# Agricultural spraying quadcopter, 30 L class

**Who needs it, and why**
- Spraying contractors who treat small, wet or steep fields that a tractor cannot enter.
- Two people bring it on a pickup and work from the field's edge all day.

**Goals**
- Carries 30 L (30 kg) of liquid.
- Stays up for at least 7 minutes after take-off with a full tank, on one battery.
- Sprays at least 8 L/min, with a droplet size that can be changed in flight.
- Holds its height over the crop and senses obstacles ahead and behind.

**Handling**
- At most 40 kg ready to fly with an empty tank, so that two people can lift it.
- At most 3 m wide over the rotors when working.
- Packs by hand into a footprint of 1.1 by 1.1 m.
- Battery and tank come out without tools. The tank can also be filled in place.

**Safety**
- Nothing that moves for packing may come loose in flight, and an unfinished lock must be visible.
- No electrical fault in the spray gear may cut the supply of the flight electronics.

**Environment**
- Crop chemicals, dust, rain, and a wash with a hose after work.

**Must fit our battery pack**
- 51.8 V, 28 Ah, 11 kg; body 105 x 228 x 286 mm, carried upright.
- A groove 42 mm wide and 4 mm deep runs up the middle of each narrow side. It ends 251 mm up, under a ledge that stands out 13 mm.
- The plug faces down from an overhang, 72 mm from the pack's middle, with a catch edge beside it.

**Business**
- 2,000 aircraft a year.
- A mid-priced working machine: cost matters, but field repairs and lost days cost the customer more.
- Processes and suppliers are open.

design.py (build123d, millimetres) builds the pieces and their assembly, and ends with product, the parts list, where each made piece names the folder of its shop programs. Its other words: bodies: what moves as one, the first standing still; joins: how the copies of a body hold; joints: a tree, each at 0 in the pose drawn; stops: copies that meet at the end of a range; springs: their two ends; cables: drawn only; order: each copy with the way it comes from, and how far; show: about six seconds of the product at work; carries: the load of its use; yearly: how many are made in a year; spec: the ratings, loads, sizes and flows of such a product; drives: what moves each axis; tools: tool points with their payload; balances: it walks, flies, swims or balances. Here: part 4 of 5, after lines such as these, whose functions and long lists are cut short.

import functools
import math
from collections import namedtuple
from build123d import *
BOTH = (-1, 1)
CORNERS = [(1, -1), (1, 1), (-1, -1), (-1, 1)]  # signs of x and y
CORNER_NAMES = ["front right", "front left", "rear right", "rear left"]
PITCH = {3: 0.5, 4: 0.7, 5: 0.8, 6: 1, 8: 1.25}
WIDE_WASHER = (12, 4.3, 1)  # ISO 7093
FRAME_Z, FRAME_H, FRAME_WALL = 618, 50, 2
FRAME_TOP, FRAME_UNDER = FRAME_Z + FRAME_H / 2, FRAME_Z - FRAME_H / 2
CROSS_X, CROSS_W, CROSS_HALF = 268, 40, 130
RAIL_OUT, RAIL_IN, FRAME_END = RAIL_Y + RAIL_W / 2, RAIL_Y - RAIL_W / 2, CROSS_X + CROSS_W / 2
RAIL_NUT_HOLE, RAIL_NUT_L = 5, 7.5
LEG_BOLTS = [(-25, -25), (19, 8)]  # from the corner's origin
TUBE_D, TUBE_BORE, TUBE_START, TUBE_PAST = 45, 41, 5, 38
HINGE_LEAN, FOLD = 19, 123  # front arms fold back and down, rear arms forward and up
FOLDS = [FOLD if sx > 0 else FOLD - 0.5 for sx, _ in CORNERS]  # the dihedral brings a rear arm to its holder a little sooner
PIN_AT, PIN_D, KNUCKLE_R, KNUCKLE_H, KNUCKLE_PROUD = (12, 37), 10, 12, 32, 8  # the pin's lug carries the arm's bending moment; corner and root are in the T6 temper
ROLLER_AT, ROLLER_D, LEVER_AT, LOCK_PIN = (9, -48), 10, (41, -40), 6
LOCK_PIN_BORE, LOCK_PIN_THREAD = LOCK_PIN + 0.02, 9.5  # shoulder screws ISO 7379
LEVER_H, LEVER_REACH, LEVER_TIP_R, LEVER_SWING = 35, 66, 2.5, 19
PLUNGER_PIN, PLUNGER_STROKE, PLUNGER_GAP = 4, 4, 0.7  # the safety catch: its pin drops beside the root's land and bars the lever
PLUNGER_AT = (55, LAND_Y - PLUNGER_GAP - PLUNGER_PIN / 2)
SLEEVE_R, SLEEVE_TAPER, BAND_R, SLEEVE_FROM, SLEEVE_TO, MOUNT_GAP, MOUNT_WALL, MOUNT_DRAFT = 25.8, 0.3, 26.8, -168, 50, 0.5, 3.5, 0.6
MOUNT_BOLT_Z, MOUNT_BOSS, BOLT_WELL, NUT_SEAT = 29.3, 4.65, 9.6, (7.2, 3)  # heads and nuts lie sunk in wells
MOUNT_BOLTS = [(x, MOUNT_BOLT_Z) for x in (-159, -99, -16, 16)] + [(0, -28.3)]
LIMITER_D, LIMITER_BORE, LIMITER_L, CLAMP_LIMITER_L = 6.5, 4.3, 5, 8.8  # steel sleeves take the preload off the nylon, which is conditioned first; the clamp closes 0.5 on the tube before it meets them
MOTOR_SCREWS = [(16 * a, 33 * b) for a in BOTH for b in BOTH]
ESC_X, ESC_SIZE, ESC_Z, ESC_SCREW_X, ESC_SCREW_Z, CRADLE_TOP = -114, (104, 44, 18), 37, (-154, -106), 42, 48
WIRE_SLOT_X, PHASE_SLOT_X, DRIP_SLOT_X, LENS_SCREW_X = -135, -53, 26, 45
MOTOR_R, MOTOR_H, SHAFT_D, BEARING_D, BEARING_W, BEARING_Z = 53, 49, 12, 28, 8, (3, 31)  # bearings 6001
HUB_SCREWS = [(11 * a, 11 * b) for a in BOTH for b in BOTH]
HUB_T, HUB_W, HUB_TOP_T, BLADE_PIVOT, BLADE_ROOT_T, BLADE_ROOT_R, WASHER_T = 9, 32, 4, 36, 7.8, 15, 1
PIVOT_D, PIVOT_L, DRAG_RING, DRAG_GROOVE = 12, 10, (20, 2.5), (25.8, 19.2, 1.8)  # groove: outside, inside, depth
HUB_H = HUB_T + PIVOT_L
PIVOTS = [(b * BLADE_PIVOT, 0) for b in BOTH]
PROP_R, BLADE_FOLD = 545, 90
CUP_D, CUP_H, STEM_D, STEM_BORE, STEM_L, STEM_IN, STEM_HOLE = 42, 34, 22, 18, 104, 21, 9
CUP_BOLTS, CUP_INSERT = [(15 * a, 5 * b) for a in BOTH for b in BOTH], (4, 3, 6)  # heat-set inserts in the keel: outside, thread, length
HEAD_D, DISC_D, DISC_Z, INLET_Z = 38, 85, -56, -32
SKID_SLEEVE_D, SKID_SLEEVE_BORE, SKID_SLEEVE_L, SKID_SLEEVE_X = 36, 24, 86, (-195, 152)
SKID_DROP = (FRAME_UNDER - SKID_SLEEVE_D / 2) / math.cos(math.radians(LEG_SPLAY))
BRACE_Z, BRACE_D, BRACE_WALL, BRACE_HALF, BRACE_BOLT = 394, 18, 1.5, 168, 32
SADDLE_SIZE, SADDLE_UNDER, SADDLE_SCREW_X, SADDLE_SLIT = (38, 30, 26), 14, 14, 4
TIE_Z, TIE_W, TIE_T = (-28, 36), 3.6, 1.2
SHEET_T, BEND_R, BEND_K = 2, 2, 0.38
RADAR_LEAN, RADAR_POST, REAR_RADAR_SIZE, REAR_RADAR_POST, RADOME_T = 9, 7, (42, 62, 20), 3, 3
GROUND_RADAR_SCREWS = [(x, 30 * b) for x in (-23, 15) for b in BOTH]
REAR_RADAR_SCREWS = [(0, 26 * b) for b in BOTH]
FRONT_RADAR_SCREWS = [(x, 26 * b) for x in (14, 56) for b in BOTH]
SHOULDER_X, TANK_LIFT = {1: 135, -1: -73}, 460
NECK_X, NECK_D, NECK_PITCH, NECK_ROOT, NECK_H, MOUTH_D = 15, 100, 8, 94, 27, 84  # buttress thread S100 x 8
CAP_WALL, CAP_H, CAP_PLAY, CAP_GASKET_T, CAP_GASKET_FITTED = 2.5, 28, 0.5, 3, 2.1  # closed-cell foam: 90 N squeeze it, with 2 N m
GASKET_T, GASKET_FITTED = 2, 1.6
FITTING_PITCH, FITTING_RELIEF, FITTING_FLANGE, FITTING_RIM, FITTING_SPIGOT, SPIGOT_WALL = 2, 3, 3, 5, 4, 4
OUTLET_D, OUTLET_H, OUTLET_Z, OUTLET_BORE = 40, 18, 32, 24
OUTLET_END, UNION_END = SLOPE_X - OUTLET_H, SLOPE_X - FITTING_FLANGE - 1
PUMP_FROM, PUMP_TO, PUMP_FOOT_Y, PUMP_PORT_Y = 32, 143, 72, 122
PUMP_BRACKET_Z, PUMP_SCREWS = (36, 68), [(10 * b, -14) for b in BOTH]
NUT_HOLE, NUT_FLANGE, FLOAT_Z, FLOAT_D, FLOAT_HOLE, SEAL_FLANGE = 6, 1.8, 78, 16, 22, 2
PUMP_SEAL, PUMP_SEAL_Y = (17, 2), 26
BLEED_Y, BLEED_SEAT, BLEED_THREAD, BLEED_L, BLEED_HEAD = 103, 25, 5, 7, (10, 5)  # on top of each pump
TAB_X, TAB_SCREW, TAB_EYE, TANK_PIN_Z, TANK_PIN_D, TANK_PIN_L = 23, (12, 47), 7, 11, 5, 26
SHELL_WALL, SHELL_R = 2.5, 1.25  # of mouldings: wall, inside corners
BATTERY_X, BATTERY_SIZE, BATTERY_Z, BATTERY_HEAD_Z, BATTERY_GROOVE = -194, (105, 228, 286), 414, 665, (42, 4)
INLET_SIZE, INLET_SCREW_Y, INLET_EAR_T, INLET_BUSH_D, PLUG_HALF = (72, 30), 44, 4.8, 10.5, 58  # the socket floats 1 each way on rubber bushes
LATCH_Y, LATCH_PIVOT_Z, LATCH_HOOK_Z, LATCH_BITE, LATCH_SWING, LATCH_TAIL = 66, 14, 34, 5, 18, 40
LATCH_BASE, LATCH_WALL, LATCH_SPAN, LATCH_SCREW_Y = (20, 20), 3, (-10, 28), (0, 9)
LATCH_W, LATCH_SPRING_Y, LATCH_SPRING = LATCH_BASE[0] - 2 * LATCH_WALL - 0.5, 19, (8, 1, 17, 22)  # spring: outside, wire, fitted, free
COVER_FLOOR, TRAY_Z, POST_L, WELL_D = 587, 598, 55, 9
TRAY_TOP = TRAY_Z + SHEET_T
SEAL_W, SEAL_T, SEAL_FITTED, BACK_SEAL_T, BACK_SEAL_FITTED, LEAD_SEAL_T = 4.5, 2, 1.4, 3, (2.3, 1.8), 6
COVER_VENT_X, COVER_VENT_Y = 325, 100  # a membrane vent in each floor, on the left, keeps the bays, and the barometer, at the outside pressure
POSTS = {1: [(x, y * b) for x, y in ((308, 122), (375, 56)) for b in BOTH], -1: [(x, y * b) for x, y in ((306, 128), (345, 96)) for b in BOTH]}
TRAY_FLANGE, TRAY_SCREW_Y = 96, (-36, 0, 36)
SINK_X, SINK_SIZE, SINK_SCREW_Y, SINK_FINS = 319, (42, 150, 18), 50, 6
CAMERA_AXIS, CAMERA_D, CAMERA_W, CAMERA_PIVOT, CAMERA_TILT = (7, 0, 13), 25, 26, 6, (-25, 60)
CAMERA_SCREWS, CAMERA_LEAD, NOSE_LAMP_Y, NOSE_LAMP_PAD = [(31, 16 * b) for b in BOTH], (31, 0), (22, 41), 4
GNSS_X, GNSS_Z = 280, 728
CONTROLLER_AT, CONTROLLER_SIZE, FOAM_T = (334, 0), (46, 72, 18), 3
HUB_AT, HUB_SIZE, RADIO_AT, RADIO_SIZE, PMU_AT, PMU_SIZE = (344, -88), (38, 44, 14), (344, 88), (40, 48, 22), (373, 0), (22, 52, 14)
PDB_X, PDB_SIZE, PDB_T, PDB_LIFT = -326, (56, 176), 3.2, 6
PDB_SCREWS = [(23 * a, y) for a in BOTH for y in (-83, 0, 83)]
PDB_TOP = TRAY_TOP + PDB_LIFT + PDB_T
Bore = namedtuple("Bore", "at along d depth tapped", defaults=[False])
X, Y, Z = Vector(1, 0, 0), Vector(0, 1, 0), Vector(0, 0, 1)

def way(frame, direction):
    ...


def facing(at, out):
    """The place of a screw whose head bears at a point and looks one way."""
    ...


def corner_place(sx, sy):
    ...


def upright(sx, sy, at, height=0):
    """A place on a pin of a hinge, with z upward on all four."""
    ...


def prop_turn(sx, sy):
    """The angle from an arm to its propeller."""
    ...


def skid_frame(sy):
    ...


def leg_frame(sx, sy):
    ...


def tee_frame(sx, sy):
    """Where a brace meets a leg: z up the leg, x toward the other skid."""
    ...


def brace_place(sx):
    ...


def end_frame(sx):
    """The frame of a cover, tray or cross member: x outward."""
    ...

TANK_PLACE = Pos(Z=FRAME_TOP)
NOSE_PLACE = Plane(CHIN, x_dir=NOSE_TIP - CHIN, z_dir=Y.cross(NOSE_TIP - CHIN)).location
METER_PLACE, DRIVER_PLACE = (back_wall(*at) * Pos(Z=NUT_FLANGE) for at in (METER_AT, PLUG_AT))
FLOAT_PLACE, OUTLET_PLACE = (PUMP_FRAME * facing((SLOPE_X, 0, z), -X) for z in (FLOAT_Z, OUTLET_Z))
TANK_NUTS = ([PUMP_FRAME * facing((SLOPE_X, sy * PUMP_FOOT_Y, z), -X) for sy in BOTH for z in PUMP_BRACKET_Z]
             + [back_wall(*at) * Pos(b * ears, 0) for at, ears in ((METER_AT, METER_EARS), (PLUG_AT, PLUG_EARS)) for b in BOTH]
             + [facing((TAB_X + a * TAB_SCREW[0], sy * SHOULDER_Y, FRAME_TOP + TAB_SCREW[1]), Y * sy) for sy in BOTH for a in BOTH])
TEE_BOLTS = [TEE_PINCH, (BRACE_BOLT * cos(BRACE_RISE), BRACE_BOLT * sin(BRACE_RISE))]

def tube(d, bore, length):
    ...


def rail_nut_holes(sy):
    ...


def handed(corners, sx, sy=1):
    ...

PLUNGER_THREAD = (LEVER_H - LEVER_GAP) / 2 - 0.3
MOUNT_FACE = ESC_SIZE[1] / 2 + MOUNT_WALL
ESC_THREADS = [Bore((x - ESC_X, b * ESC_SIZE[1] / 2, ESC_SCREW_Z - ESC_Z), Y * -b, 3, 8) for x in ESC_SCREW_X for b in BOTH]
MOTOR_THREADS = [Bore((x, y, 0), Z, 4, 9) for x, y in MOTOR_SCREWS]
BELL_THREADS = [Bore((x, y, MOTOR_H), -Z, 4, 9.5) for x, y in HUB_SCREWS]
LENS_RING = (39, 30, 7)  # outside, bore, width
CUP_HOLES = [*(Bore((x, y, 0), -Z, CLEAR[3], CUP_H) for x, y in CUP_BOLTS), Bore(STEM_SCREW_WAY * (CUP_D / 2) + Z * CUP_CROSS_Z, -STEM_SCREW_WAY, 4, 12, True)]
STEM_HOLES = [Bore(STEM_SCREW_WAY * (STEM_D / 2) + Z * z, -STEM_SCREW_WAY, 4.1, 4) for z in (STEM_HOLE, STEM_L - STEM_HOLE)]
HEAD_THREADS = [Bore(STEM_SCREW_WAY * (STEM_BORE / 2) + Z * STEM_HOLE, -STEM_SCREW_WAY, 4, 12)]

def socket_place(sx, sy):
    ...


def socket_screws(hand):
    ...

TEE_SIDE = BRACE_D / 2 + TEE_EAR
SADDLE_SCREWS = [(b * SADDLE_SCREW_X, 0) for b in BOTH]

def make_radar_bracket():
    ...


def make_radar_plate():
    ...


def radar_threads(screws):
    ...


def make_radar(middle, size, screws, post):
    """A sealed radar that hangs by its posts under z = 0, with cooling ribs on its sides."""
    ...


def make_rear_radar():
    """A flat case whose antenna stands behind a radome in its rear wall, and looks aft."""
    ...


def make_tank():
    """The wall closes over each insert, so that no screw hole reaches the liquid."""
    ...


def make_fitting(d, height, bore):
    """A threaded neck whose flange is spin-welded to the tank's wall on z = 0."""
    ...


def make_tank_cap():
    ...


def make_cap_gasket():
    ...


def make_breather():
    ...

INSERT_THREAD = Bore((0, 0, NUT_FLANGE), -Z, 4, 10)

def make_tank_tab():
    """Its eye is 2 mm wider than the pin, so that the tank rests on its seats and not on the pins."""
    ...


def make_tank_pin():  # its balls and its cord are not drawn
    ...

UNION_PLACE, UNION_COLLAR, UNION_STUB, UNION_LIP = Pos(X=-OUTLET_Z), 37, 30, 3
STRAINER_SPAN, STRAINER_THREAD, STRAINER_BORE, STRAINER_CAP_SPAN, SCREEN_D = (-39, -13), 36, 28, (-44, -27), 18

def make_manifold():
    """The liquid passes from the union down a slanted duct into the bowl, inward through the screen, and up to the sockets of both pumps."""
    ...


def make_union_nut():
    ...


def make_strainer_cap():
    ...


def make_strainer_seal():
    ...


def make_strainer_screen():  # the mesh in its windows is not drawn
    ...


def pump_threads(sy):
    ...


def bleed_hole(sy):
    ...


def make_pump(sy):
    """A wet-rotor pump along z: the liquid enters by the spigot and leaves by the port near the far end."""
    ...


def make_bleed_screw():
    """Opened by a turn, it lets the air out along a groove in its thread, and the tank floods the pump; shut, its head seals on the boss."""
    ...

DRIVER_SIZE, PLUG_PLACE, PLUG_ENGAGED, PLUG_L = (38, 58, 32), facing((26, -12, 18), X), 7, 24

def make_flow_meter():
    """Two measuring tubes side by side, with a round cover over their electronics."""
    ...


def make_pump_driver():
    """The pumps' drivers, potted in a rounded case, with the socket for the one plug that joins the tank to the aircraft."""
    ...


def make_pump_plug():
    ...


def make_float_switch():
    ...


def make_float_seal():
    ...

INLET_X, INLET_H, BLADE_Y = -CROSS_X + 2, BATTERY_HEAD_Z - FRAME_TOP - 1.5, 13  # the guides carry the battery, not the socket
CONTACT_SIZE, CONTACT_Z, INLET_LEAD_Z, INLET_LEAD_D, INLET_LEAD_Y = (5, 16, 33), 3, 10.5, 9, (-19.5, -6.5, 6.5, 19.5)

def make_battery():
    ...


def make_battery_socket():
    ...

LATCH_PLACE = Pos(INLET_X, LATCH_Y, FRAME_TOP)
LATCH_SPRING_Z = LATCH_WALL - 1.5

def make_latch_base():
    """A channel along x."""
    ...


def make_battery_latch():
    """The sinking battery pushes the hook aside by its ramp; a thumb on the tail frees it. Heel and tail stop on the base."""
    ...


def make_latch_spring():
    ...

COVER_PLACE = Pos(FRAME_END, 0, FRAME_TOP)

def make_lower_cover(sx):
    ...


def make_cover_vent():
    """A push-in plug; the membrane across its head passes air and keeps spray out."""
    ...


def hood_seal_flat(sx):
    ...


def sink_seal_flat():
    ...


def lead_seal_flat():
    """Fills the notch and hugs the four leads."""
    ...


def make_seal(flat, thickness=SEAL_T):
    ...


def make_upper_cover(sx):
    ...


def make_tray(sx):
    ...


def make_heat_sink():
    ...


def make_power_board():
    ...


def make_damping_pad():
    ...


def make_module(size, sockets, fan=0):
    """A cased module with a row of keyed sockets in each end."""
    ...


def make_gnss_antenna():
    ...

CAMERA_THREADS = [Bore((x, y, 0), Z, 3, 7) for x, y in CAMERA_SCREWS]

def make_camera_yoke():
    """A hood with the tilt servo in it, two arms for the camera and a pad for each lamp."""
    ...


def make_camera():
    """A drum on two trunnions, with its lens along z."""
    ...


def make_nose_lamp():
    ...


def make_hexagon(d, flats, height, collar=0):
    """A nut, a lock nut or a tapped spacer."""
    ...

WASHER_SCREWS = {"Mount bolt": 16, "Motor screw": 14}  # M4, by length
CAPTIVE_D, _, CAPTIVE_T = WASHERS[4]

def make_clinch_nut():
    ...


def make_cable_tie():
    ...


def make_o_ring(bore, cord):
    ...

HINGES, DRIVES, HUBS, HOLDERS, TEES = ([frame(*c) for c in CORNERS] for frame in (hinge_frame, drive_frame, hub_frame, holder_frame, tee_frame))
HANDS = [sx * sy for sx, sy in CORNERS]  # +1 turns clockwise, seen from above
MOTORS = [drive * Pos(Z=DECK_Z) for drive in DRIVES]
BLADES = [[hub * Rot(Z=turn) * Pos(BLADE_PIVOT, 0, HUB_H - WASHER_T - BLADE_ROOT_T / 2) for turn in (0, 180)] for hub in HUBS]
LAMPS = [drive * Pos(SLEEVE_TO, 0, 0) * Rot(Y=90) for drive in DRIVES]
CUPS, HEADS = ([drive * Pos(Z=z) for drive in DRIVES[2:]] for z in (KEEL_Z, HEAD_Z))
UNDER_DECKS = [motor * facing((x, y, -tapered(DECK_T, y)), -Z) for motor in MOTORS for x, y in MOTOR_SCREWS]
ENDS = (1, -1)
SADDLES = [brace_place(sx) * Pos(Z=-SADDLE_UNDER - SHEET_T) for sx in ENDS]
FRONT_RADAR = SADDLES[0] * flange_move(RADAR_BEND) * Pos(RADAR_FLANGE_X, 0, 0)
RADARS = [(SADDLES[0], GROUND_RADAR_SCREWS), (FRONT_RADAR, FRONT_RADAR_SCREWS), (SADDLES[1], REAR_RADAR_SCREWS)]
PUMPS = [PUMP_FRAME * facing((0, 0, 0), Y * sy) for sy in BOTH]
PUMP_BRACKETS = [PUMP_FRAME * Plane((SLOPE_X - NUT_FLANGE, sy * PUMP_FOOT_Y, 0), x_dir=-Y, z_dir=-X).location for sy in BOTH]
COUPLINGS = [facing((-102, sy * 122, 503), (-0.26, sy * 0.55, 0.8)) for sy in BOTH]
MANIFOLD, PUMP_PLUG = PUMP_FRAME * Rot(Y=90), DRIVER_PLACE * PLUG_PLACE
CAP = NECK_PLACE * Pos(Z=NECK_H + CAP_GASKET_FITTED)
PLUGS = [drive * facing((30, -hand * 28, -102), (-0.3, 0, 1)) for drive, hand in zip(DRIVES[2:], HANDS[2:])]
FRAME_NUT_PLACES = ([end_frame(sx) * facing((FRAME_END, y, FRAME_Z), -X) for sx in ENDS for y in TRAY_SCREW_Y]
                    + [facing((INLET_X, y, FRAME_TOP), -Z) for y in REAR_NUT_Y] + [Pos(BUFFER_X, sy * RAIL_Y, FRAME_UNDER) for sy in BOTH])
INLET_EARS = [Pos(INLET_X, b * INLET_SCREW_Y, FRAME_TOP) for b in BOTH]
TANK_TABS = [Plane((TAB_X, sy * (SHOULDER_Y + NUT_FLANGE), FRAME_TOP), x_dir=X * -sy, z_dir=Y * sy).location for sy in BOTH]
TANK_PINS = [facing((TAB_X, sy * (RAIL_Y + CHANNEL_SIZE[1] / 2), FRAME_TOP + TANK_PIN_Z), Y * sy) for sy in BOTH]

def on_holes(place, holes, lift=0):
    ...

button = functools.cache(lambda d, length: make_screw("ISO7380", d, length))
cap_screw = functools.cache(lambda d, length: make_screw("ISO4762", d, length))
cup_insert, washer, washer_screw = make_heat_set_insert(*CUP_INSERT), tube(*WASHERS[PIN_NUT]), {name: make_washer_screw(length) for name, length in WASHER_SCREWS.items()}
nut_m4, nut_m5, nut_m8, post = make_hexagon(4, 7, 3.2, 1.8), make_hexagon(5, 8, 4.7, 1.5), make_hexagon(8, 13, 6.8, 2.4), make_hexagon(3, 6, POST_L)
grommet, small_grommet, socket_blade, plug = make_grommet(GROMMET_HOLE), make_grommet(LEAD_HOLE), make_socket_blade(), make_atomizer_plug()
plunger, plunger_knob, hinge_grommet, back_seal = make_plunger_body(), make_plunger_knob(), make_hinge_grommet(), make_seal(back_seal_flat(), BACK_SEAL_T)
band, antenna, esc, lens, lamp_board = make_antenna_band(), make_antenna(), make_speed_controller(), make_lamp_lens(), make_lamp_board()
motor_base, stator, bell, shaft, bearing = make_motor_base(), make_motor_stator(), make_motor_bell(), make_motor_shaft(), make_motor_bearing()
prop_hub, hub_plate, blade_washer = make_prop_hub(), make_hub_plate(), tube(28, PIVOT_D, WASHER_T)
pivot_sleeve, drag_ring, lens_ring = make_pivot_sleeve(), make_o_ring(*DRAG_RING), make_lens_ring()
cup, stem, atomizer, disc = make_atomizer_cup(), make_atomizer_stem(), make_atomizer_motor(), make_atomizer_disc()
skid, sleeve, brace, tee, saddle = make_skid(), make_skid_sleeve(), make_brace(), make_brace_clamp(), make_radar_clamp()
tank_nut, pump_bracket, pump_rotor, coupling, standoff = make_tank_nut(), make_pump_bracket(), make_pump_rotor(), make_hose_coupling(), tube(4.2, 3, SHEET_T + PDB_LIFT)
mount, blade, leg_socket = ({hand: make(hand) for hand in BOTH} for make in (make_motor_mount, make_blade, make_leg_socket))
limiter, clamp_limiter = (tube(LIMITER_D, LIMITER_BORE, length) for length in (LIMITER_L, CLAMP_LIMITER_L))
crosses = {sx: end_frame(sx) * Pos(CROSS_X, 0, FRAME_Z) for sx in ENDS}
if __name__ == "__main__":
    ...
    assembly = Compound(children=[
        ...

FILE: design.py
        *[drive * mount[1] for drive in DRIVES],  # Left mount half
        *[drive * facing((x, MOUNT_BOSS, z), Y) * washer_screw["Mount bolt"] for drive in DRIVES for x, z in MOUNT_BOLTS],  # Mount bolt
        *[drive * facing((x, -MOUNT_BOSS, z), -Y) * nut_m4 for drive in DRIVES for x, z in MOUNT_BOLTS],  # Mount nut
        *[drive * facing((x, -CLAMP_LIMITER_L / 2, z), Y) * clamp_limiter for drive in DRIVES for x, z in MOUNT_BOLTS],  # Clamp limiter
        *[motor * Pos(x, y, -LIMITER_L) * limiter for motor in MOTORS for x, y in MOTOR_SCREWS],  # Deck limiter
        *[drive * Pos(ESC_X, 0, ESC_Z) * esc for drive in DRIVES],  # Speed controller
        *[drive * facing((x, b * MOUNT_FACE, ESC_SCREW_Z), Y * b) * button(3, 10) for drive in DRIVES for b in BOTH for x in ESC_SCREW_X],  # Controller screw
        *[lamp * Pos(Z=TUBE_PAST - SLEEVE_TO) * lamp_board for lamp in LAMPS],  # Lamp board
        *[lamp * lens for lamp in LAMPS[:2]],  # Green lens
        *[lamp * lens for lamp in LAMPS[2:]],  # Red lens
        *[lamp * Pos(Z=LENS_SCREW_X - SLEEVE_TO - LENS_RING[2] / 2) * lens_ring for lamp in LAMPS],  # Lens ring
        *[drive * facing((LENS_SCREW_X, b * BAND_R, 0), Y * b) * button(3, 12) for drive in DRIVES for b in BOTH],  # Lens screw
        *[motor * motor_base for motor in MOTORS],  # Motor base
        *[motor * stator for motor in MOTORS],  # Motor stator
        *[motor * Pos(Z=z) * bearing for motor in MOTORS for z in BEARING_Z],  # Motor bearing
        *[hub * Pos(Z=-MOTOR_H) * bell for hub in HUBS],  # Motor bell
        *[hub * Pos(Z=-MOTOR_H) * shaft for hub in HUBS],  # Motor shaft
        *[place * washer_screw["Motor screw"] for place in UNDER_DECKS],  # Motor screw
        *[hub * prop_hub for hub in HUBS],  # Propeller hub
        *[hub * Pos(*at, HUB_T) * pivot_sleeve for hub in HUBS for at in PIVOTS],  # Pivot sleeve
        *[hub * Pos(*at, HUB_T - DRAG_GROOVE[2] + DRAG_RING[1] / 2) * drag_ring for hub in HUBS for at in PIVOTS],  # Drag ring
        *[hub * Pos(Z=HUB_H) * hub_plate for hub in HUBS],  # Hub plate
        *[hub * Pos(x, y, HUB_H + HUB_TOP_T) * cap_screw(4, 30) for hub in HUBS for x, y in HUB_SCREWS],  # Hub screw
        *[place * blade[1] for hand, pair in zip(HANDS, BLADES) for place in pair if hand < 0],  # CCW blade
        *[place * blade[-1] for hand, pair in zip(HANDS, BLADES) for place in pair if hand > 0],  # CW blade
        *[place * facing((0, 0, b * BLADE_ROOT_T / 2), Z * b) * blade_washer for pair in BLADES for b in BOTH for place in pair],  # Blade washer
        *[place * Pos(Z=BLADE_ROOT_T / 2 + WASHER_T + HUB_TOP_T) * button(8, 22) for pair in BLADES for place in pair],  # Blade bolt

        *[place * cup for place in CUPS],  # Atomizer cup
        *[place * facing((x, y, -CUP_H), -Z) * cap_screw(3, 40) for place in CUPS for x, y in CUP_BOLTS],  # Cup bolt
        *[place * facing(at, -Z) * cup_insert for place in CUPS for at in CUP_BOLTS],  # Cup insert
        *[head * stem for head in HEADS],  # Atomizer stem
        *[on_holes(place, CUP_HOLES)[-1] * button(4, 14) for place in CUPS],  # Cup screw
        *[on_holes(head, STEM_HOLES)[0] * button(4, 10) for head in HEADS],  # Stem screw
        *[head * atomizer for head in HEADS],  # Atomizer motor
        *[head * disc for head in HEADS],  # Atomizer disc
        *[place * plug for place in PLUGS],  # Atomizer plug

        *[socket_place(sx, sy) * leg_socket[1] for sx, sy in CORNERS if sx == sy],  # Leg socket A
        *[socket_place(sx, sy) * leg_socket[-1] for sx, sy in CORNERS if sx != sy],  # Leg socket B
        *[corner_place(*c) * Pos(x, y, FRAME_H / 2) * cap_screw(6, 60) for c in CORNERS for x, y in handed(LEG_BOLTS, *c)],  # Leg bolt
        *[leg_frame(sx, sy) * place * cap_screw(4, 16) for sx, sy in CORNERS for place in socket_screws(sy)],  # Socket screw
        *[skid_frame(sy) * skid for sy in BOTH],  # Skid
        *[skid_frame(sy) * facing((x - SKID_SLEEVE_L / 2, 0, -SKID_DROP), X) * sleeve for sy in BOTH for x in SKID_SLEEVE_X],  # Skid sleeve
        *[place * tee for place in TEES],  # Brace clamp
        *[place * facing((x, TEE_SIDE, z), Y) * button(4, 30) for place in TEES for x, z in TEE_BOLTS],  # Brace screw
        *[brace_place(sx) * Plane((0, -BRACE_HALF, 0), x_dir=way(tee_frame(sx, 1), Y), z_dir=Y).location * brace for sx in ENDS],  # Brace
        *[brace_place(sx) * Rot(X=90) * saddle for sx in ENDS],  # Radar clamp
        *[place * Pos(*at, SHEET_T + SADDLE_SIZE[2]) * button(4, 30) for place in SADDLES for at in SADDLE_SCREWS],  # Radar clamp screw
        *[place * facing(at, -Z) * make_clinch_nut() for place in SADDLES for at in SADDLE_SCREWS],  # Radar nut
        *[place * Pos(Z=z) * make_cable_tie() for place in TEES for z in TIE_Z],  # Cable tie
        SADDLES[0] * make_radar_bracket(),  # Radar bracket-1
        SADDLES[1] * make_radar_plate(),  # Radar plate-1
        SADDLES[0] * make_radar(4, (64, 72, 24), GROUND_RADAR_SCREWS, RADAR_POST),  # Ground radar-1
        FRONT_RADAR * make_radar(35, (72, 76, 14), FRONT_RADAR_SCREWS, 2),  # Front radar-1
        SADDLES[1] * make_rear_radar(),  # Rear radar-1
        *[place * Pos(x, y, SHEET_T) * button(3, 8) for place, screws in RADARS for x, y in screws],  # Radar screw

        TANK_PLACE * make_tank(),  # Tank-1
        OUTLET_PLACE * make_fitting(OUTLET_D, OUTLET_H, OUTLET_BORE),  # Tank outlet-1
        OUTLET_PLACE * Pos(Z=OUTLET_H) * tube(OUTLET_D - 1, OUTLET_BORE, GASKET_T),  # Outlet gasket-1
        *[place * tank_nut for place in TANK_NUTS],  # Tank nut
        *[place * Pos(Z=NUT_FLANGE + SHEET_T) * button(4, 10) for place in TANK_NUTS],  # Tank screw
        *[place * make_tank_tab() for place in TANK_TABS],  # Tank tab
        *[place * make_tank_pin() for place in TANK_PINS],  # Tank pin
        CAP * make_tank_cap(),  # Tank cap-1
        CAP * Pos(Z=-CAP_GASKET_T) * make_cap_gasket(),  # Cap gasket-1
        CAP * Pos(Z=CAP_WALL) * make_breather(),  # Breather valve-1
        FLOAT_PLACE * make_float_seal(),  # Float seal-1
        FLOAT_PLACE * Pos(Z=SEAL_FLANGE) * make_float_switch(),  # Float switch-1
        MANIFOLD * make_manifold(),  # Manifold-1
        MANIFOLD * UNION_PLACE * make_union_nut(),  # Union nut-1
        MANIFOLD * make_strainer_cap(),  # Strainer cap-1
        MANIFOLD * Pos(Z=STRAINER_SPAN[0]) * make_strainer_seal(),  # Strainer seal-1
        MANIFOLD * Pos(Z=STRAINER_SPAN[0]) * make_strainer_screen(),  # Strainer screen-1
        *[place * pump_bracket for place in PUMP_BRACKETS],  # Pump bracket
        *[place * facing(at, -Z) * button(4, 10) for place in PUMP_BRACKETS for at in PUMP_SCREWS],  # Pump screw
        PUMPS[0] * make_pump(-1),  # Right pump-1
        PUMPS[1] * make_pump(1),  # Left pump-1
        *[place * pump_rotor for place in PUMPS],  # Pump rotor
        *[place * Pos(Z=PUMP_SEAL_Y) * make_o_ring(*PUMP_SEAL) for place in PUMPS],  # Pump seal
        *[on_holes(place, [bleed_hole(sy)])[0] * make_bleed_screw() for sy, place in zip(BOTH, PUMPS)],  # Bleed screw
        METER_PLACE * make_flow_meter(),  # Flow meter-1
        DRIVER_PLACE * make_pump_driver(),  # Pump driver-1
        PUMP_PLUG * make_pump_plug(),  # Pump plug-1
        *[place * coupling for place in COUPLINGS],  # Hose coupling

        Pos(BATTERY_X, 0, BATTERY_Z) * make_battery(),  # Battery-1
        Pos(INLET_X, 0, FRAME_TOP) * Rot(Z=90) * make_battery_socket(),  # Battery socket-1
        *[Pos(INLET_X, b * BLADE_Y, FRAME_TOP + CONTACT_Z) * Rot(Z=90) * socket_blade for b in BOTH],  # Socket blade
        *[place * limiter for place in INLET_EARS],  # Socket limiter
        *[place * tube(INLET_BUSH_D, LIMITER_D, LIMITER_L) for place in INLET_EARS],  # Socket bush
        *[place * Pos(Z=LIMITER_L) * tube(*WIDE_WASHER) for place in INLET_EARS],  # Socket washer
        *[place * Pos(Z=LIMITER_L + WIDE_WASHER[2]) * cap_screw(4, 16) for place in INLET_EARS],  # Battery socket screw
        LATCH_PLACE * Rot(Z=90) * make_latch_base(),  # Latch base-1
        LATCH_PLACE * make_battery_latch(),  # Battery latch-1
        LATCH_PLACE * Pos(0, LATCH_SPRING_Y, LATCH_SPRING_Z) * make_latch_spring(),  # Latch spring-1
        LATCH_PLACE * facing((-LATCH_BASE[0] / 2, 0, LATCH_PIVOT_Z), -X) * cap_screw(5, 28),  # Latch bolt-1
        LATCH_PLACE * facing((LATCH_BASE[0] / 2, 0, LATCH_PIVOT_Z), X) * nut_m5,  # Latch nut-1
        *[LATCH_PLACE * Pos(0, y, LATCH_WALL) * button(4, 12) for y in LATCH_SCREW_Y],  # Latch screw
        Pos(FRAME_END, 0, TRAY_Z) * make_tray(1),  # Front tray-1
        end_frame(-1) * Pos(FRAME_END, 0, TRAY_Z) * make_tray(-1),  # Rear tray-1
        *[crosses[sx] * facing((CROSS_W / 2 + SHEET_T, y, 0), X) * cap_screw(4, 12) for sx in ENDS for y in TRAY_SCREW_Y],  # Tray screw
        COVER_PLACE * make_lower_cover(1),  # Front lower cover-1
        COVER_PLACE * make_upper_cover(1),  # Front upper cover-1
        end_frame(-1) * COVER_PLACE * make_lower_cover(-1),  # Rear lower cover-1
        end_frame(-1) * COVER_PLACE * make_upper_cover(-1),  # Rear upper cover-1
        COVER_PLACE * make_seal(hood_seal_flat(1)),  # Front hood seal-1
        end_frame(-1) * COVER_PLACE * make_seal(hood_seal_flat(-1)),  # Rear hood seal-1
        *[end_frame(sx) * COVER_PLACE * Plane.YZ.location * back_seal for sx in ENDS],  # Back seal
        Pos(FRAME_END, 0, TRAY_Z - SEAL_T) * make_seal(sink_seal_flat()),  # Sink seal-1
        facing((-FRAME_END - 0.5, 0, FRAME_TOP), X) * make_seal(lead_seal_flat(), LEAD_SEAL_T),  # Lead seal-1
        *[end_frame(sx) * Pos(COVER_VENT_X, sx * COVER_VENT_Y, COVER_FLOOR + SHELL_WALL) * make_cover_vent() for sx in ENDS],  # Cover vent
        *[end_frame(sx) * Pos(x, y, TRAY_TOP) * post for sx in ENDS for x, y in POSTS[sx]],  # Cover post
        *[end_frame(sx) * facing((x, y, TRAY_Z - SHELL_WALL), -Z) * button(3, 10) for sx in ENDS for x, y in POSTS[sx]],  # Lower cover screw
        *[end_frame(sx) * Pos(x, y, TRAY_TOP + POST_L + SHELL_WALL) * button(3, 10) for sx in ENDS for x, y in POSTS[sx]],  # Upper cover screw
        Pos(SINK_X, 0, TRAY_Z) * Rot(X=90) * make_heat_sink(),  # Heat sink-1
        *[Pos(SINK_X, b * SINK_SCREW_Y, TRAY_TOP) * button(3, 8) for b in BOTH],  # Heat sink screw
        Pos(*CONTROLLER_AT, TRAY_TOP) * make_damping_pad(),  # Damping pad-1
        Pos(*CONTROLLER_AT, TRAY_TOP + FOAM_T) * make_module(CONTROLLER_SIZE, 5),  # Flight controller-1
        Pos(*HUB_AT, TRAY_TOP) * make_module(HUB_SIZE, 4),  # CAN hub-1
        Pos(*RADIO_AT, TRAY_TOP) * make_module(RADIO_SIZE, 4, fan=32),  # Radio unit-1
        Pos(*PMU_AT, TRAY_TOP) * make_module(PMU_SIZE, 2),  # Power module-1
        Pos(GNSS_X, 0, GNSS_Z) * make_gnss_antenna(),  # GNSS antenna-1
        facing((GNSS_X, 0, GNSS_Z - SHELL_WALL), -Z) * make_hexagon(12, 18, 6),  # GNSS nut-1
        NOSE_PLACE * make_camera_yoke(),  # Camera yoke-1
        NOSE_PLACE * Pos(*CAMERA_AXIS) * make_camera(),  # Camera-1
        *[NOSE_PLACE * Pos(CAMERA_AXIS[0] + 3, b * sum(NOSE_LAMP_Y) / 2, NOSE_LAMP_PAD) * make_nose_lamp() for b in BOTH],  # Nose lamp
        *[NOSE_PLACE * facing((x, y, -SHELL_WALL), -Z) * button(3, 8) for x, y in CAMERA_SCREWS],  # Camera screw
        *[Pos(PDB_X + x, y, TRAY_Z) * standoff for x, y in PDB_SCREWS],  # Board standoff
        Pos(PDB_X, 0, PDB_TOP - PDB_T) * make_power_board(),  # Power board-1
        *[Pos(PDB_X + x, y, PDB_TOP) * button(3, 8) for x, y in PDB_SCREWS],  # Board screw
    ])


# ---------------------------------------------------------------- product

def made(folder, material, finish, **more):
    return {"folder": folder, "material": material, "finish": finish, **more}


def bought(name, finish, grams, material="ABS", **more):
    return {"bought": name, "finish": finish, "material": material, "grams": grams, **more}


def female(bores):
    return [{"male": False, "d": b.d, "pitch": PITCH[b.d], "from": list(b.at), "to": list(Vector(b.at) + b.along * b.depth)} for b in bores]


def thread(male, d, pitch, start, end):
    return {"male": male, "d": d, "pitch": pitch, "from": list(start), "to": list(end)}


ALU, ALU_HARD, ALU_PROFILE, ALU_SHEET, NYLON, STAINLESS = "aluminium 6061-T6", "aluminium 7075-T6", "aluminium 6063-T6", "aluminium 5052-H32", "PA6-GF30", "stainless steel 304"
HARD_STAINLESS, ALU_CAST, ALU_DIE_CAST, POWDER = "stainless steel 420", "aluminium A356", "aluminium A380", "#1e212b paint"
BLACK, BLACK_PLASTIC, RAIL_GREY, NATURAL, RUBBER = "#1e212b anodised", "#1b1d24 plastic", "#2c303c anodised", "#b4b1ba plastic", "black rubber"
MOTOR = "outrunner motor 106 mm, stator 95 x 27, 92 rpm/V 54 V 2700 W, 6000 W for 10 s, on two sealed bearings 6001"
ATOMIZER = "centrifugal atomizer with brushless motor 32 x 26 and driver 54 V 420 W, 85 mm disc, anti-drip valve 0.15 bar"
PLUNGER = "spring-loaded indexing plunger M6, hardened 4 mm pin, 4 mm stroke, 5 to 12 N"
INLET = "anti-spark blade connector 60 V 300 A, 500 A peak"
PUMP = "impeller pump 5 L/min with brushless motor 54 V 60 W, 10 mm push-in outlet, bleed screw M5"
STRAINER = "suction strainer with two outlets: union nut M40x2, 50-mesh screen, screw cap M36x2 with flat seal"
DRIVER = "twin pump driver 54 V 2 x 3 A, potted, with a push-pull plug that latches, IP67"
CAMERA = "camera unit 12 V 6 W with tilt servo and two lamps, IP67"
# Every screw that has no lock nut is set with medium threadlocker
BRIGHT_SCREWS = {"Rail screw": "ISO7380 M4x8", "Cross screw": "ISO7380 M4x8", "Holder screw": "ISO7380 M3x12", "Seat screw": "ISO4762 M3x16", "Tank guide screw": "ISO4762 M3x10",
                 "Battery guide screw": "ISO4762 M4x10", "Hinge nut": "ISO7040 M8", "Controller screw": "ISO7380 M3x10", "Lens screw": "ISO7380 M3x12",
                 "Blade bolt": "ISO7380 M8x22", "Cup screw": "ISO7380 M4x14", "Stem screw": "ISO7380 M4x10", "Socket screw": "ISO4762 M4x16", "Radar screw": "ISO7380 M3x8",
                 "Tank screw": "ISO7380 M4x10", "Pump screw": "ISO7380 M4x10", "Battery socket screw": "ISO4762 M4x16", "Tray screw": "ISO4762 M4x12",
                 "Heat sink screw": "ISO7380 M3x8", "GNSS nut": "ISO4035 M12x1", "Board standoff": "STANDOFF M3x8", "Board screw": "ISO7380 M3x8", "Leg bolt": "ISO4762 M6x60",
                 "Lower cover screw": "ISO7380 M3x10", "Camera screw": "ISO7380 M3x8", "Radar clamp screw": "ISO7380 M4x30",
                 "Tube key screw": "ISO7380 M4x8", "Radar nut": "CLINCH M4", "Latch screw": "ISO7380 M4x12", "Latch bolt": "ISO4762 M5x28", "Latch nut": "ISO7040 M5",
                 "Channel screw": "ISO7380 M3x10"}
BLACK_SCREWS = {"Root bolt": "ISO4762 M5x55", "Root nut": "ISO7040 M5", "Lock pin nut": "ISO7040 M5", "Mount nut": "ISO10511 M4",
                "Antenna screw": "ISO7380 M3x16", "Hub screw": "ISO4762 M4x30", "Cup bolt": "ISO4762 M3x40", "Brace screw": "ISO7380 M4x30"}

PIECES = {
    "Right rail": made("right_rail", ALU_PROFILE, RAIL_GREY),
    "Left rail": made("left_rail", ALU_PROFILE, RAIL_GREY),
    "Front cross member": made("front_cross_member", ALU_PROFILE, RAIL_GREY),
    "Rear cross member": made("rear_cross_member", ALU_PROFILE, RAIL_GREY),
    **{f"{name.capitalize()} corner": made(name.replace(" ", "_") + "_corner", ALU_CAST, POWDER) for name in CORNER_NAMES},
    "Arm holder": made("arm_holder", "TPU", BLACK_PLASTIC),
    "Tank seat": made("tank_seat", NYLON, BLACK_PLASTIC),
    "Tank guide": made("tank_guide", NYLON, BLACK_PLASTIC),
    "Tank channel": made("tank_channel", ALU_PROFILE, BLACK),
    "Tank tab": made("tank_tab", ALU_SHEET, BLACK),
    "Battery guide": made("battery_guide", NYLON, BLACK_PLASTIC),
    "Latch base": made("latch_base", ALU_PROFILE, BLACK),
    "Battery latch": made("battery_latch", ALU, BLACK),
    "Latch spring": made("latch_spring", STAINLESS, "stainless steel"),
    "Arm root": made("arm_root", ALU_CAST, POWDER),
    "Hinge bush": made("hinge_bush", "phosphor bronze", "bronze"),
    "Hinge pin": made("hinge_pin", HARD_STAINLESS, "stainless steel"),
    "Lock lever": made("lock_lever", ALU_DIE_CAST, POWDER),
    "Lock roller": made("lock_roller", HARD_STAINLESS, "stainless steel"),
    "Lock spring": made("lock_spring", STAINLESS, "stainless steel"),
    "Antenna band": made("antenna_band", ALU, BLACK),
    "Right mount half": made("right_mount_half", NYLON, BLACK_PLASTIC),
    "Left mount half": made("left_mount_half", NYLON, BLACK_PLASTIC),
    "Lamp board": made("lamp_board", "FR4", "white plastic"),
    "Green lens": made("lamp_lens", "PC", "clear #5fe08a plastic"),
    "Red lens": made("lamp_lens", "PC", "clear #f58a8a plastic"),
    "Lens ring": made("lens_ring", ALU, "aluminium"),
    "Propeller hub": made("propeller_hub", ALU_HARD, BLACK),
    "Pivot sleeve": made("pivot_sleeve", STAINLESS, "stainless steel"),
    "Hub plate": made("hub_plate", ALU_HARD, BLACK),
    "Atomizer cup": made("atomizer_cup", ALU, BLACK),
    "Atomizer stem": made("atomizer_stem", ALU, BLACK),
    "Leg socket A": made("leg_socket_a", ALU_CAST, POWDER),
    "Leg socket B": made("leg_socket_b", ALU_CAST, POWDER),
    "Skid": made("skid", ALU, BLACK),
    "Skid sleeve": made("skid_sleeve", "rubber EPDM", RUBBER),
    "Brace": made("brace", ALU, BLACK),
    "Brace clamp": made("brace_clamp", ALU_PROFILE, BLACK),
    "Radar clamp": made("radar_clamp", ALU_PROFILE, BLACK),
    "Radar bracket": made("radar_bracket", ALU_SHEET, BLACK),
    "Radar plate": made("radar_plate", ALU_SHEET, BLACK),
    "Tank": made("tank", "HDPE", NATURAL),
    "Tank outlet": made("tank_outlet", "HDPE", NATURAL, threads=[thread(True, OUTLET_D, FITTING_PITCH, (0, 0, OUTLET_H), (0, 0, FITTING_FLANGE + FITTING_RELIEF))]),
    "Cap gasket": made("cap_gasket", "foam", "black foam"),
    "Pump bracket": made("pump_bracket", ALU_SHEET, BLACK),
    "Front tray": made("front_tray", ALU_SHEET, BLACK),
    "Rear tray": made("rear_tray", ALU_SHEET, BLACK),
    "Front lower cover": made("front_lower_cover", "ASA", "#3a404e plastic"),
    "Front upper cover": made("front_upper_cover", "ASA", "#4b505e plastic"),
    "Rear lower cover": made("rear_lower_cover", "ASA", "#3a404e plastic"),
    "Rear upper cover": made("rear_upper_cover", "ASA", "#4b505e plastic"),
    "Heat sink": made("heat_sink", ALU_PROFILE, BLACK),
    "Damping pad": made("damping_pad", "foam", "black foam"),
    **{name: made(name.lower().replace(" ", "_"), "foam", "black foam") for name in ("Front hood seal", "Rear hood seal", "Back seal", "Sink seal", "Lead seal")},
    "Power board": made("power_board", "FR4", "green plastic"),

    **{f"{name.capitalize()} arm tube": bought(f"roll-wrapped carbon tube 45 x 41, ends ground to 45 h9, slotted and drilled for the {name} arm", "#1f2230 plastic", 275, "carbon fibre")
       for name in CORNER_NAMES},

    "Motor base": bought(MOTOR, BLACK, 205, "aluminium", threads=female(MOTOR_THREADS)),
    "Motor stator": bought(MOTOR, "copper", 700, "copper"),
    "Motor bearing": bought(MOTOR, "stainless steel", 21, "stainless steel"),
    "Motor bell": bought(MOTOR, BLACK, 340, "aluminium", threads=female(BELL_THREADS)),
    "Motor shaft": bought(MOTOR, "stainless steel", 47, "stainless steel"),
    "Speed controller": bought("field-oriented speed controller 14S 61 V 120 A, 200 A peak, potted IPX6, with 12 V lamp output", BLACK, 280, "aluminium", threads=female(ESC_THREADS)),
    "CW blade": bought("folding propeller blade 43 x 14 inch, clockwise", "#171a24 plastic", 150, "carbon-filled nylon"),
    "CCW blade": bought("folding propeller blade 43 x 14 inch, counter-clockwise", "#171a24 plastic", 150, "carbon-filled nylon"),
    "Lock pin": bought("hardened shoulder screw ISO 7379, 6 h8 x 35, M5", "blackened steel", 11, HARD_STAINLESS,
                       threads=[thread(True, 5, PITCH[5], (0, 0, -LEVER_H), (0, 0, -LEVER_H - LOCK_PIN_THREAD))]),
    "Safety catch": bought(PLUNGER, "stainless steel", 2, STAINLESS, threads=[thread(True, 6, PITCH[6], (0, 0, 0), (0, 0, -PLUNGER_THREAD))]),
    "Safety knob": bought(PLUNGER, "blackened steel", 9, HARD_STAINLESS),
    "Hinge grommet": bought("push-in grommet for corrugated conduit NW 17 in a 25 mm hole", RUBBER, 3, "rubber EPDM"),
    **{name: bought(f"compression limiter for M4, 6.5 x {length}", "stainless steel", round(0.15 * length, 1), STAINLESS)
       for name, length in (("Deck limiter", LIMITER_L), ("Clamp limiter", CLAMP_LIMITER_L), ("Socket limiter", LIMITER_L))},
    "Blade washer": bought("PTFE washer 12 x 28 x 1", "grey plastic", 1.2, "PTFE"),
    "Atomizer motor": bought(ATOMIZER, "#2a2c38 plastic", 190, "PP", threads=female(HEAD_THREADS)),
    "Atomizer disc": bought(ATOMIZER, "#3a3a4a plastic", 85, "PP"),
    "Atomizer plug": bought("screw-locked in-line connector, 2 poles of 15 A and 2 for signals, IP67", BLACK_PLASTIC, 6, "PA6"),
    "Antenna": bought("rod antenna 2.4 GHz", BLACK_PLASTIC, 25),
    "Ground radar": bought("terrain radar 24 GHz 12 V 2 W CAN", BLACK_PLASTIC, 110, threads=female(radar_threads(GROUND_RADAR_SCREWS))),
    "Front radar": bought("obstacle radar 77 GHz 12 V 3 W CAN", BLACK_PLASTIC, 100, threads=female(radar_threads(FRONT_RADAR_SCREWS))),
    "Rear radar": bought("rear radar 77 GHz 12 V 2 W CAN, antenna in its end face", BLACK_PLASTIC, 60, threads=female(radar_threads(REAR_RADAR_SCREWS))),
    "Tank nut": bought("blind heat-set insert M4 for polyethylene, flanged, barbed and knurled", "stainless steel", 3.5, "stainless steel 316", threads=female([INSERT_THREAD])),
    "Tank pin": bought("ball-lock pin 5 mm, grip 20 mm, coated red, on a cord", "#c8352e paint", 13, HARD_STAINLESS),
    "Tank cap": bought("screw cap S100x8 with an 8 mm vent hole", BLACK_PLASTIC, 45, "PP"),
    "Breather valve": bought("push-in breather valve 8 mm", RUBBER, 1.5, "rubber FKM"),
    "Float switch": bought("side-mounted float switch 5 V", BLACK_PLASTIC, 15, "PP"),
    "Float seal": bought("top-hat tank seal 16 mm for a 22 mm hole", RUBBER, 4, "rubber FKM"),
    "Manifold": bought(STRAINER, BLACK_PLASTIC, 85, "PP", threads=[thread(True, STRAINER_THREAD, FITTING_PITCH, (0, 0, STRAINER_SPAN[0]), (0, 0, STRAINER_CAP_SPAN[1]))]),
    "Union nut": bought(STRAINER, BLACK_PLASTIC, 20, "PP", threads=[thread(False, OUTLET_D, FITTING_PITCH, (0, 0, UNION_END), (0, 0, OUTLET_END))]),
    "Strainer cap": bought(STRAINER, BLACK_PLASTIC, 10, "PP", threads=[thread(False, STRAINER_THREAD, FITTING_PITCH, (0, 0, STRAINER_CAP_SPAN[1]), (0, 0, STRAINER_SPAN[0]))]),
    "Strainer seal": bought(STRAINER, RUBBER, 3, "rubber FKM"),
    "Strainer screen": bought(STRAINER, "blue plastic", 2, "PP"),
    "Right pump": bought(PUMP, BLACK_PLASTIC, 260, "PP", threads=female(pump_threads(-1) + [bleed_hole(-1)])),
    "Left pump": bought(PUMP, BLACK_PLASTIC, 260, "PP", threads=female(pump_threads(1) + [bleed_hole(1)])),
    "Pump rotor": bought(PUMP, "grey plastic", 70, "PP"),
    "Bleed screw": bought(PUMP, BLACK_PLASTIC, 0.5, "PP", threads=[thread(True, BLEED_THREAD, PITCH[BLEED_THREAD], (0, 0, 0), (0, 0, -BLEED_L))]),
    "Flow meter": bought("two-channel flow meter 5 V, 0.3 to 6 L/min each, 10 mm push-in ports, check valves 0.1 bar", BLACK_PLASTIC, 110, "PP"),
    "Pump driver": bought(DRIVER, BLACK_PLASTIC, 100),
    "Pump plug": bought(DRIVER, BLACK_PLASTIC, 10),
    "Hose coupling": bought("push-in reducing hose coupling 10 to 8 mm with shut-off", "white plastic", 12, "acetal (POM)"),
    "Battery": bought("plug-in lithium-polymer battery 14S 51.8 V 28 Ah with protection board, thermistor, fuse and power button", "#9c9daa paint", 11000, "aluminium"),
    "Battery socket": bought(INLET, "#55565e plastic", 65, "PA6"),
    "Socket blade": bought(INLET, "gold", 23, "copper"),
    "Socket bush": bought("rubber bush 6.5 x 10.5 x 5, 40 Shore A", RUBBER, 0.3, "rubber EPDM"),
    "Socket washer": bought("wide washer ISO 7093 for M4", "stainless steel", 0.8, STAINLESS),
    "Flight controller": bought("flight controller with gyroscopes, accelerometers and barometer 5 V 3 W", BLACK, 90, "aluminium"),
    "CAN hub": bought("CAN hub 12 V 1 W with isolated ports", BLACK_PLASTIC, 35),
    "Radio unit": bought("control and video radio 2.4 GHz 12 V 6 W, fan-cooled", BLACK, 75, "aluminium"),
    "Power module": bought("power module 60 V to 12 V 3 A and 5 V 3 A, with two inputs joined by diodes", BLACK, 45, "aluminium"),
    "GNSS antenna": bought("satellite receiver with compass 5 V 1 W, M12 stud", "#9a9ca8 plastic", 45, threads=[thread(True, 12, 1, (0, 0, 0), (0, 0, -11))]),
    "Camera yoke": bought(CAMERA, BLACK_PLASTIC, 30, threads=female(CAMERA_THREADS)),
    "Camera": bought(CAMERA, "#4a4c5a plastic", 25),
    "Nose lamp": bought(CAMERA, "#8b8d9a paint", 10, "aluminium"),
    "Cover vent": bought("push-in membrane vent for an 8 mm hole, 2 L/min at 70 mbar, IP67", RUBBER, 0.4, "TPE"),
    "Cover post": bought("hexagon spacer M3x55, tapped at both ends", "aluminium", 3.5, "aluminium", threads=female([Bore((0, 0, 0), Z, 3, 10), Bore((0, 0, POST_L), -Z, 3, 10)])),
    "Upper cover screw": bought("button-head sealing screw M3 x 10, with an O-ring under its head", "stainless steel", 0.7, STAINLESS, threads=[thread(True, 3, PITCH[3], (0, 0, 0), (0, 0, -10))]),
    "Grommet": bought("grommet for a 25 mm hole", RUBBER, 1.5, "rubber EPDM"),  # filled with silicone round the leads, like the camera's hole
    "Small grommet": bought("grommet for a 16 mm hole", RUBBER, 0.8, "rubber EPDM"),
    "Frame nut": bought("flush blind rivet nut M4", "stainless steel", 1.2, "stainless steel", threads=female([Bore((0, 0, 0), Z, 4, 10)])),
    "Rail nut": bought("flush blind rivet nut M3", "stainless steel", 0.7, "stainless steel", threads=female([Bore((0, 0, 0), Z, 3, RAIL_NUT_L)])),
    "Rail buffer": bought("cable-tie post with M4 stud", BLACK_PLASTIC, 3, "PA6", threads=[thread(True, 4, PITCH[4], (0, 0, 0), (0, 0, -5))]),
    "Cable tie": bought("cable tie 3.6 mm", BLACK_PLASTIC, 0.6, "PA6"),
    "Antenna washer": bought("rubber washer 3 x 9 x 2", RUBBER, 0.2, "rubber EPDM"),
    "Outlet gasket": bought("flat seal 24 x 39 x 2", RUBBER, 2.7, "rubber FKM"),
    "Drag ring": {"bought": "ORING 20x2.5", "finish": RUBBER, "material": "rubber EPDM"},
    "Pump seal": {"bought": "ORING 17x2", "finish": RUBBER, "material": "rubber FKM"},
    "Hinge washer": {"bought": "ISO7089 M8", "finish": "stainless steel"},
    **{name: bought(f"socket cap screw M4 x {length} with captive washer", "blackened steel", round(1.5 + 0.08 * length, 1), "stainless steel",
                    threads=[thread(True, 4, PITCH[4], (0, 0, 0), (0, 0, CAPTIVE_T - length))]) for name, length in WASHER_SCREWS.items()},
    "Cup insert": {"bought": "INSERT M3x6", "finish": "brass"},
    **{name: {"bought": size, "finish": "stainless steel"} for name, size in BRIGHT_SCREWS.items()},
    **{name: {"bought": size, "finish": "blackened steel"} for name, size in BLACK_SCREWS.items()},
}


def some(piece, count, lot=0):
    """The copies of a piece that make up one lot, such as those of one arm."""
    return [f"{piece}-{lot * count + i + 1}" for i in range(count)]


def one(piece, k):
    return f"{piece}-{k + 1}"


def of_hand(piece, k):
    return f"{piece} {'A' if HANDS[k] > 0 else 'B'}-{k // 2 + 1}"


def corner(k):
    return f"{CORNER_NAMES[k].capitalize()} corner-1"


def arm_tube(k):
    return f"{CORNER_NAMES[k].capitalize()} arm tube-1"


def blades(k):
    return some("CW blade" if HANDS[k] > 0 else "CCW blade", 2, k // 2)


def lens_of(k):
    return one("Green lens" if k < 2 else "Red lens", k % 2)


def put(copies, come_from=None, travel=60, **more):
    step = {"put": [copies] if isinstance(copies, str) else copies, **more}
    return step if come_from is None else {**step, "from": list(come_from), "travel": travel}


def group(name, steps, come_from, travel=80, **more):
    return [{"group": name, "steps": steps}, put("@" + name, come_from, travel, **more)]


ARMS, SIDES, END_NAMES = list(enumerate(CORNER_NAMES)), ["right", "left"], ["Front", "Rear"]
RIVET_NUTS, RAIL_NUTS = some("Frame nut", len(FRAME_NUT_PLACES)), [some("Rail nut", len(rail_nut_holes(1)), s) for s in range(2)]
FRAME_NUTS = {"Front cross member-1": RIVET_NUTS[:3], "Rear cross member-1": RIVET_NUTS[3:10],
              "Right rail-1": RIVET_NUTS[10::2] + RAIL_NUTS[0], "Left rail-1": RIVET_NUTS[11::2] + RAIL_NUTS[1]}
STRAINER_PARTS = [name for name, piece in PIECES.items() if piece.get("bought") == STRAINER]
GROMMET_WALLS = ["Front cross member-1", "Rear cross member-1", "Right rail-1", "Left rail-1", "Right rail-1"]


def bodies():
    on_arm = {"Arm root": 1, "Hinge pin": 1, "Hinge nut": 1, "Root bolt": 2, "Root nut": 2, "Lock spring": 1, "Tube key screw": 2, "Right mount half": 1, "Left mount half": 1, "Mount bolt": 5,
              "Mount nut": 5, "Speed controller": 1, "Controller screw": 4, "Lamp board": 1, "Lens screw": 2, "Motor base": 1, "Motor stator": 1, "Motor bearing": 2, "Motor screw": 4,
              "Hinge washer": 1, "Lens ring": 1, "Clamp limiter": 5, "Deck limiter": 4}
    on_end = [{"Antenna band": 1, "Antenna": 1, "Antenna screw": 1, "Antenna washer": 1},
              {"Atomizer cup": 1, "Cup bolt": 4, "Cup insert": 4, "Atomizer stem": 1, "Cup screw": 1, "Stem screw": 1, "Atomizer motor": 1, "Atomizer plug": 1}]
    on_rotor = {"Motor bell": 1, "Motor shaft": 1, "Propeller hub": 1, "Hub plate": 1, "Hub screw": 4, "Blade washer": 4, "Blade bolt": 2, "Pivot sleeve": 2, "Drag ring": 2}
    on_tank = {"Tank": 1, "Tank tab": 2, "Tank outlet": 1, "Outlet gasket": 1, "Tank nut": len(TANK_NUTS), "Tank screw": len(TANK_NUTS), "Float seal": 1, "Float switch": 1, **dict.fromkeys(STRAINER_PARTS, 1),
               "Pump bracket": 2, "Pump screw": 4, "Right pump": 1, "Left pump": 1, "Pump seal": 2, "Bleed screw": 2, "Flow meter": 1, "Pump driver": 1}

    def lot(counts, k):
        return [copy for piece, count in counts.items() for copy in some(piece, count, k)]

    found = {"frame": ["Right rail-1"], "tank": lot(on_tank, 0), "cap": ["Tank cap-1", "Cap gasket-1", "Breather valve-1"], "pump plug": ["Pump plug-1"],
             "battery": ["Battery-1"], "battery latch": ["Battery latch-1"], "camera": ["Camera-1"]}
    for k, name in ARMS:
        found[f"{name} arm"] = lot(on_arm, k) + [arm_tube(k), lens_of(k)] + lot(on_end[k // 2], k % 2)
        found[f"{name} lever"] = lot({"Lock lever": 1, "Lock roller": 1, "Lock pin": 2, "Lock pin nut": 2, "Safety catch": 1}, k)
        found[f"{name} knob"] = [one("Safety knob", k)]
        found[f"{name} propeller"] = lot(on_rotor, k)
        found.update({f"{name} blade {n}": [copy] for n, copy in enumerate(blades(k), 1)})
    for k, side in enumerate(SIDES):
        found[f"{side} disc"], found[f"{side} impeller"] = [one("Atomizer disc", k)], [one("Pump rotor", k)]
        found[f"{side} tank pin"] = [one("Tank pin", k)]
    return found


def hinge(name, on, moves, frame, sense=1, **more):
    return {"name": name, "type": "hinge", "on": on, "moves": moves, "at": list(frame.position), "axis": list(way(frame, Z * sense)), **more}


def stowed(k):
    """A propeller set crosswise, with both blades folded back along its arm."""
    name = CORNER_NAMES[k]
    return {f"{name} rotor": HANDS[k] * (prop_turn(*CORNERS[k]) - 90) - 12, f"{name} blade fold 1": BLADE_FOLD, f"{name} blade fold 2": -BLADE_FOLD}


def before_folding(k):
    """The catch is pulled, the lock pressed and the propeller stowed; a rear arm follows the front arm on its side."""
    ahead = {**before_folding(k - 2), f"{CORNER_NAMES[k - 2]} fold": FOLD} if k > 1 else {}
    return {**ahead, f"{CORNER_NAMES[k]} catch": PLUNGER_STROKE, f"{CORNER_NAMES[k]} lock": LEVER_SWING, **stowed(k)}


def joints():
    # A lock lever rests at 0 only while its arm is open; folded, it sinks on until its nose lies on the root, and is pressed again to lock
    # A folded arm is kept by its holder; a blade's washers are pressed by its drag ring. Each joint names one holding pair
    # A safety catch is pulled against its own spring; once the lever is pressed, its pin rides on the root's lug
    # The tank stands on its seats, between four guides, and a pin on each side ties it down. To lift it out, both pins and its plug are pulled and its two hoses are drawn from their couplings
    found = [{"name": "tank", "type": "slide", "on": "frame", "moves": "tank", "at": [NECK_X, 0, FRAME_Z], "axis": [0, 0, 1], "range": [0, TANK_LIFT], "comes_out": True,
              "after": {"pump plug": PLUG_ENGAGED + 1, **{f"{side} tank pin": TANK_PIN_L + 1 for side in SIDES}}, "holds_by": "hand"},
             hinge("pump plug", "tank", "pump plug", PUMP_PLUG, type="slide", range=[0, PLUG_ENGAGED + 1], comes_out=True, holds_by=["Pump plug-1", "Pump driver-1"]),
             hinge("camera tilt", "frame", "camera", NOSE_PLACE * facing(CAMERA_AXIS, -Y), range=list(CAMERA_TILT)),
             {"name": "cap", "type": "screw", "on": "tank", "moves": "cap", "at": list(CAP.position), "axis": [0, 0, 1], "pitch": NECK_PITCH, "range": [0, 1080], "comes_out": True},
             hinge("battery latch", "frame", "battery latch", LATCH_PLACE * facing((0, 0, LATCH_PIVOT_Z), -X), range=[0, LATCH_SWING]),
             {"name": "battery", "type": "slide", "on": "frame", "moves": "battery", "at": [BATTERY_X, 0, FRAME_Z], "axis": [0, 0, 1], "range": [0, 270], "comes_out": True,
              "after": {"battery latch": LATCH_SWING}, "holds_by": "hand"}]
    for k, name in ARMS:
        found += [hinge(f"{name} fold", "frame", f"{name} arm", HINGES[k] * Pos(*PIN_AT), range=[0, FOLDS[k]], after=before_folding(k), holds_by=[one("Lock roller", k), corner(k)]),
                  hinge(f"{name} lock", f"{name} arm", f"{name} lever", HINGES[k] * Pos(*LEVER_AT), range=[0, LEVER_SWING], after={f"{name} catch": PLUNGER_STROKE}),
                  hinge(f"{name} catch", f"{name} lever", f"{name} knob", upright(*CORNERS[k], PLUNGER_AT, LEVER_H / 2), type="slide", range=[0, PLUNGER_STROKE]),
                  hinge(f"{name} rotor", f"{name} arm", f"{name} propeller", MOTORS[k] * Pos(Z=MOTOR_H / 2), -HANDS[k])]
        found += [hinge(f"{name} blade fold {n + 1}", f"{name} propeller", f"{name} blade {n + 1}", BLADES[k][n], range=[-BLADE_FOLD, BLADE_FOLD],
                        holds_by=[some("Blade washer", 4, k)[n + 2], blades(k)[n]]) for n in range(2)]
    for k, side in enumerate(SIDES):
        found += [hinge(f"{side} atomizer", f"rear {side} arm", f"{side} disc", HEADS[k] * Pos(Z=INLET_Z)), hinge(f"{side} pump", "tank", f"{side} impeller", PUMPS[k] * Pos(Z=PUMP_PORT_Y)),
                  hinge(f"{side} tank pin", "frame", f"{side} tank pin", TANK_PINS[k], type="slide", range=[0, TANK_PIN_L + 1], comes_out=True,
                        holds_by=[one("Tank pin", k), one("Tank channel", k)])]
    return found


def joins():
    found = [[nut, "Tank-1", "press"] for nut in some("Tank nut", len(TANK_NUTS))] + [[standoff, "Rear tray-1", "press"] for standoff in some("Board standoff", len(PDB_SCREWS))]
    found += [["Tank outlet-1", "Tank-1", "weld"], ["Float seal-1", "Tank-1", "press"], ["Float switch-1", "Float seal-1", "press"]]
    found += [[nut, member, "crimp"] for member, nuts in FRAME_NUTS.items() for nut in nuts] + [[one("Small grommet", k), wall, "snap"] for k, wall in enumerate(GROMMET_WALLS)]
    found += [["Breather valve-1", "Tank cap-1", "press"], ["Cap gasket-1", "Tank cap-1", "press"], ["Flight controller-1", "Damping pad-1", "glue"]]
    found += [[copy, "Front tray-1", "glue"] for copy in ("Damping pad-1", "CAN hub-1", "Radio unit-1", "Power module-1", "Sink seal-1")]  # double-sided tape
    found += [["Lead seal-1", "Rear hood seal-1", "glue"]]
    found += [[one("Cup insert", n), one(f"{SIDES[n % 2].capitalize()} mount half", 2 + n // 4), "press"] for n in range(8)]
    for e, end in enumerate(END_NAMES):
        found += [[f"{end} hood seal-1", f"{end} lower cover-1", "glue"], [one("Back seal", e), f"{end} cross member-1", "glue"], [one("Cover vent", e), f"{end} lower cover-1", "press"]]
    for k, _ in ARMS:
        found += [[copy, corner(k), "press"] for copy in (*some("Hinge bush", 2, k), one("Hinge grommet", k))]
        found += [[one(piece, k), arm_tube(k), "clamp"] for piece in ("Arm root", "Right mount half", "Left mount half")]
        found += [[copy, one("Skid", k % 2), "clamp"] for copy in (of_hand("Leg socket", k), one("Brace clamp", k))]
        found += [[tie, one("Skid", k % 2), "clamp"] for tie in some("Cable tie", 2, k)] + [[one("Radar nut", k), ("Radar bracket-1", "Radar plate-1")[k // 2], "press"]]
        found += [[one("Skid sleeve", k), one("Skid", k // 2), "press"], [one("Grommet", k), f"{END_NAMES[k // 2]} cross member-1", "snap"]]
    for k in range(2):
        found += [[one("Antenna band", k), arm_tube(k), "clamp"], [one("Radar clamp", k), one("Brace", k), "clamp"], [one("Socket bush", k), "Battery socket-1", "press"]]
    return found
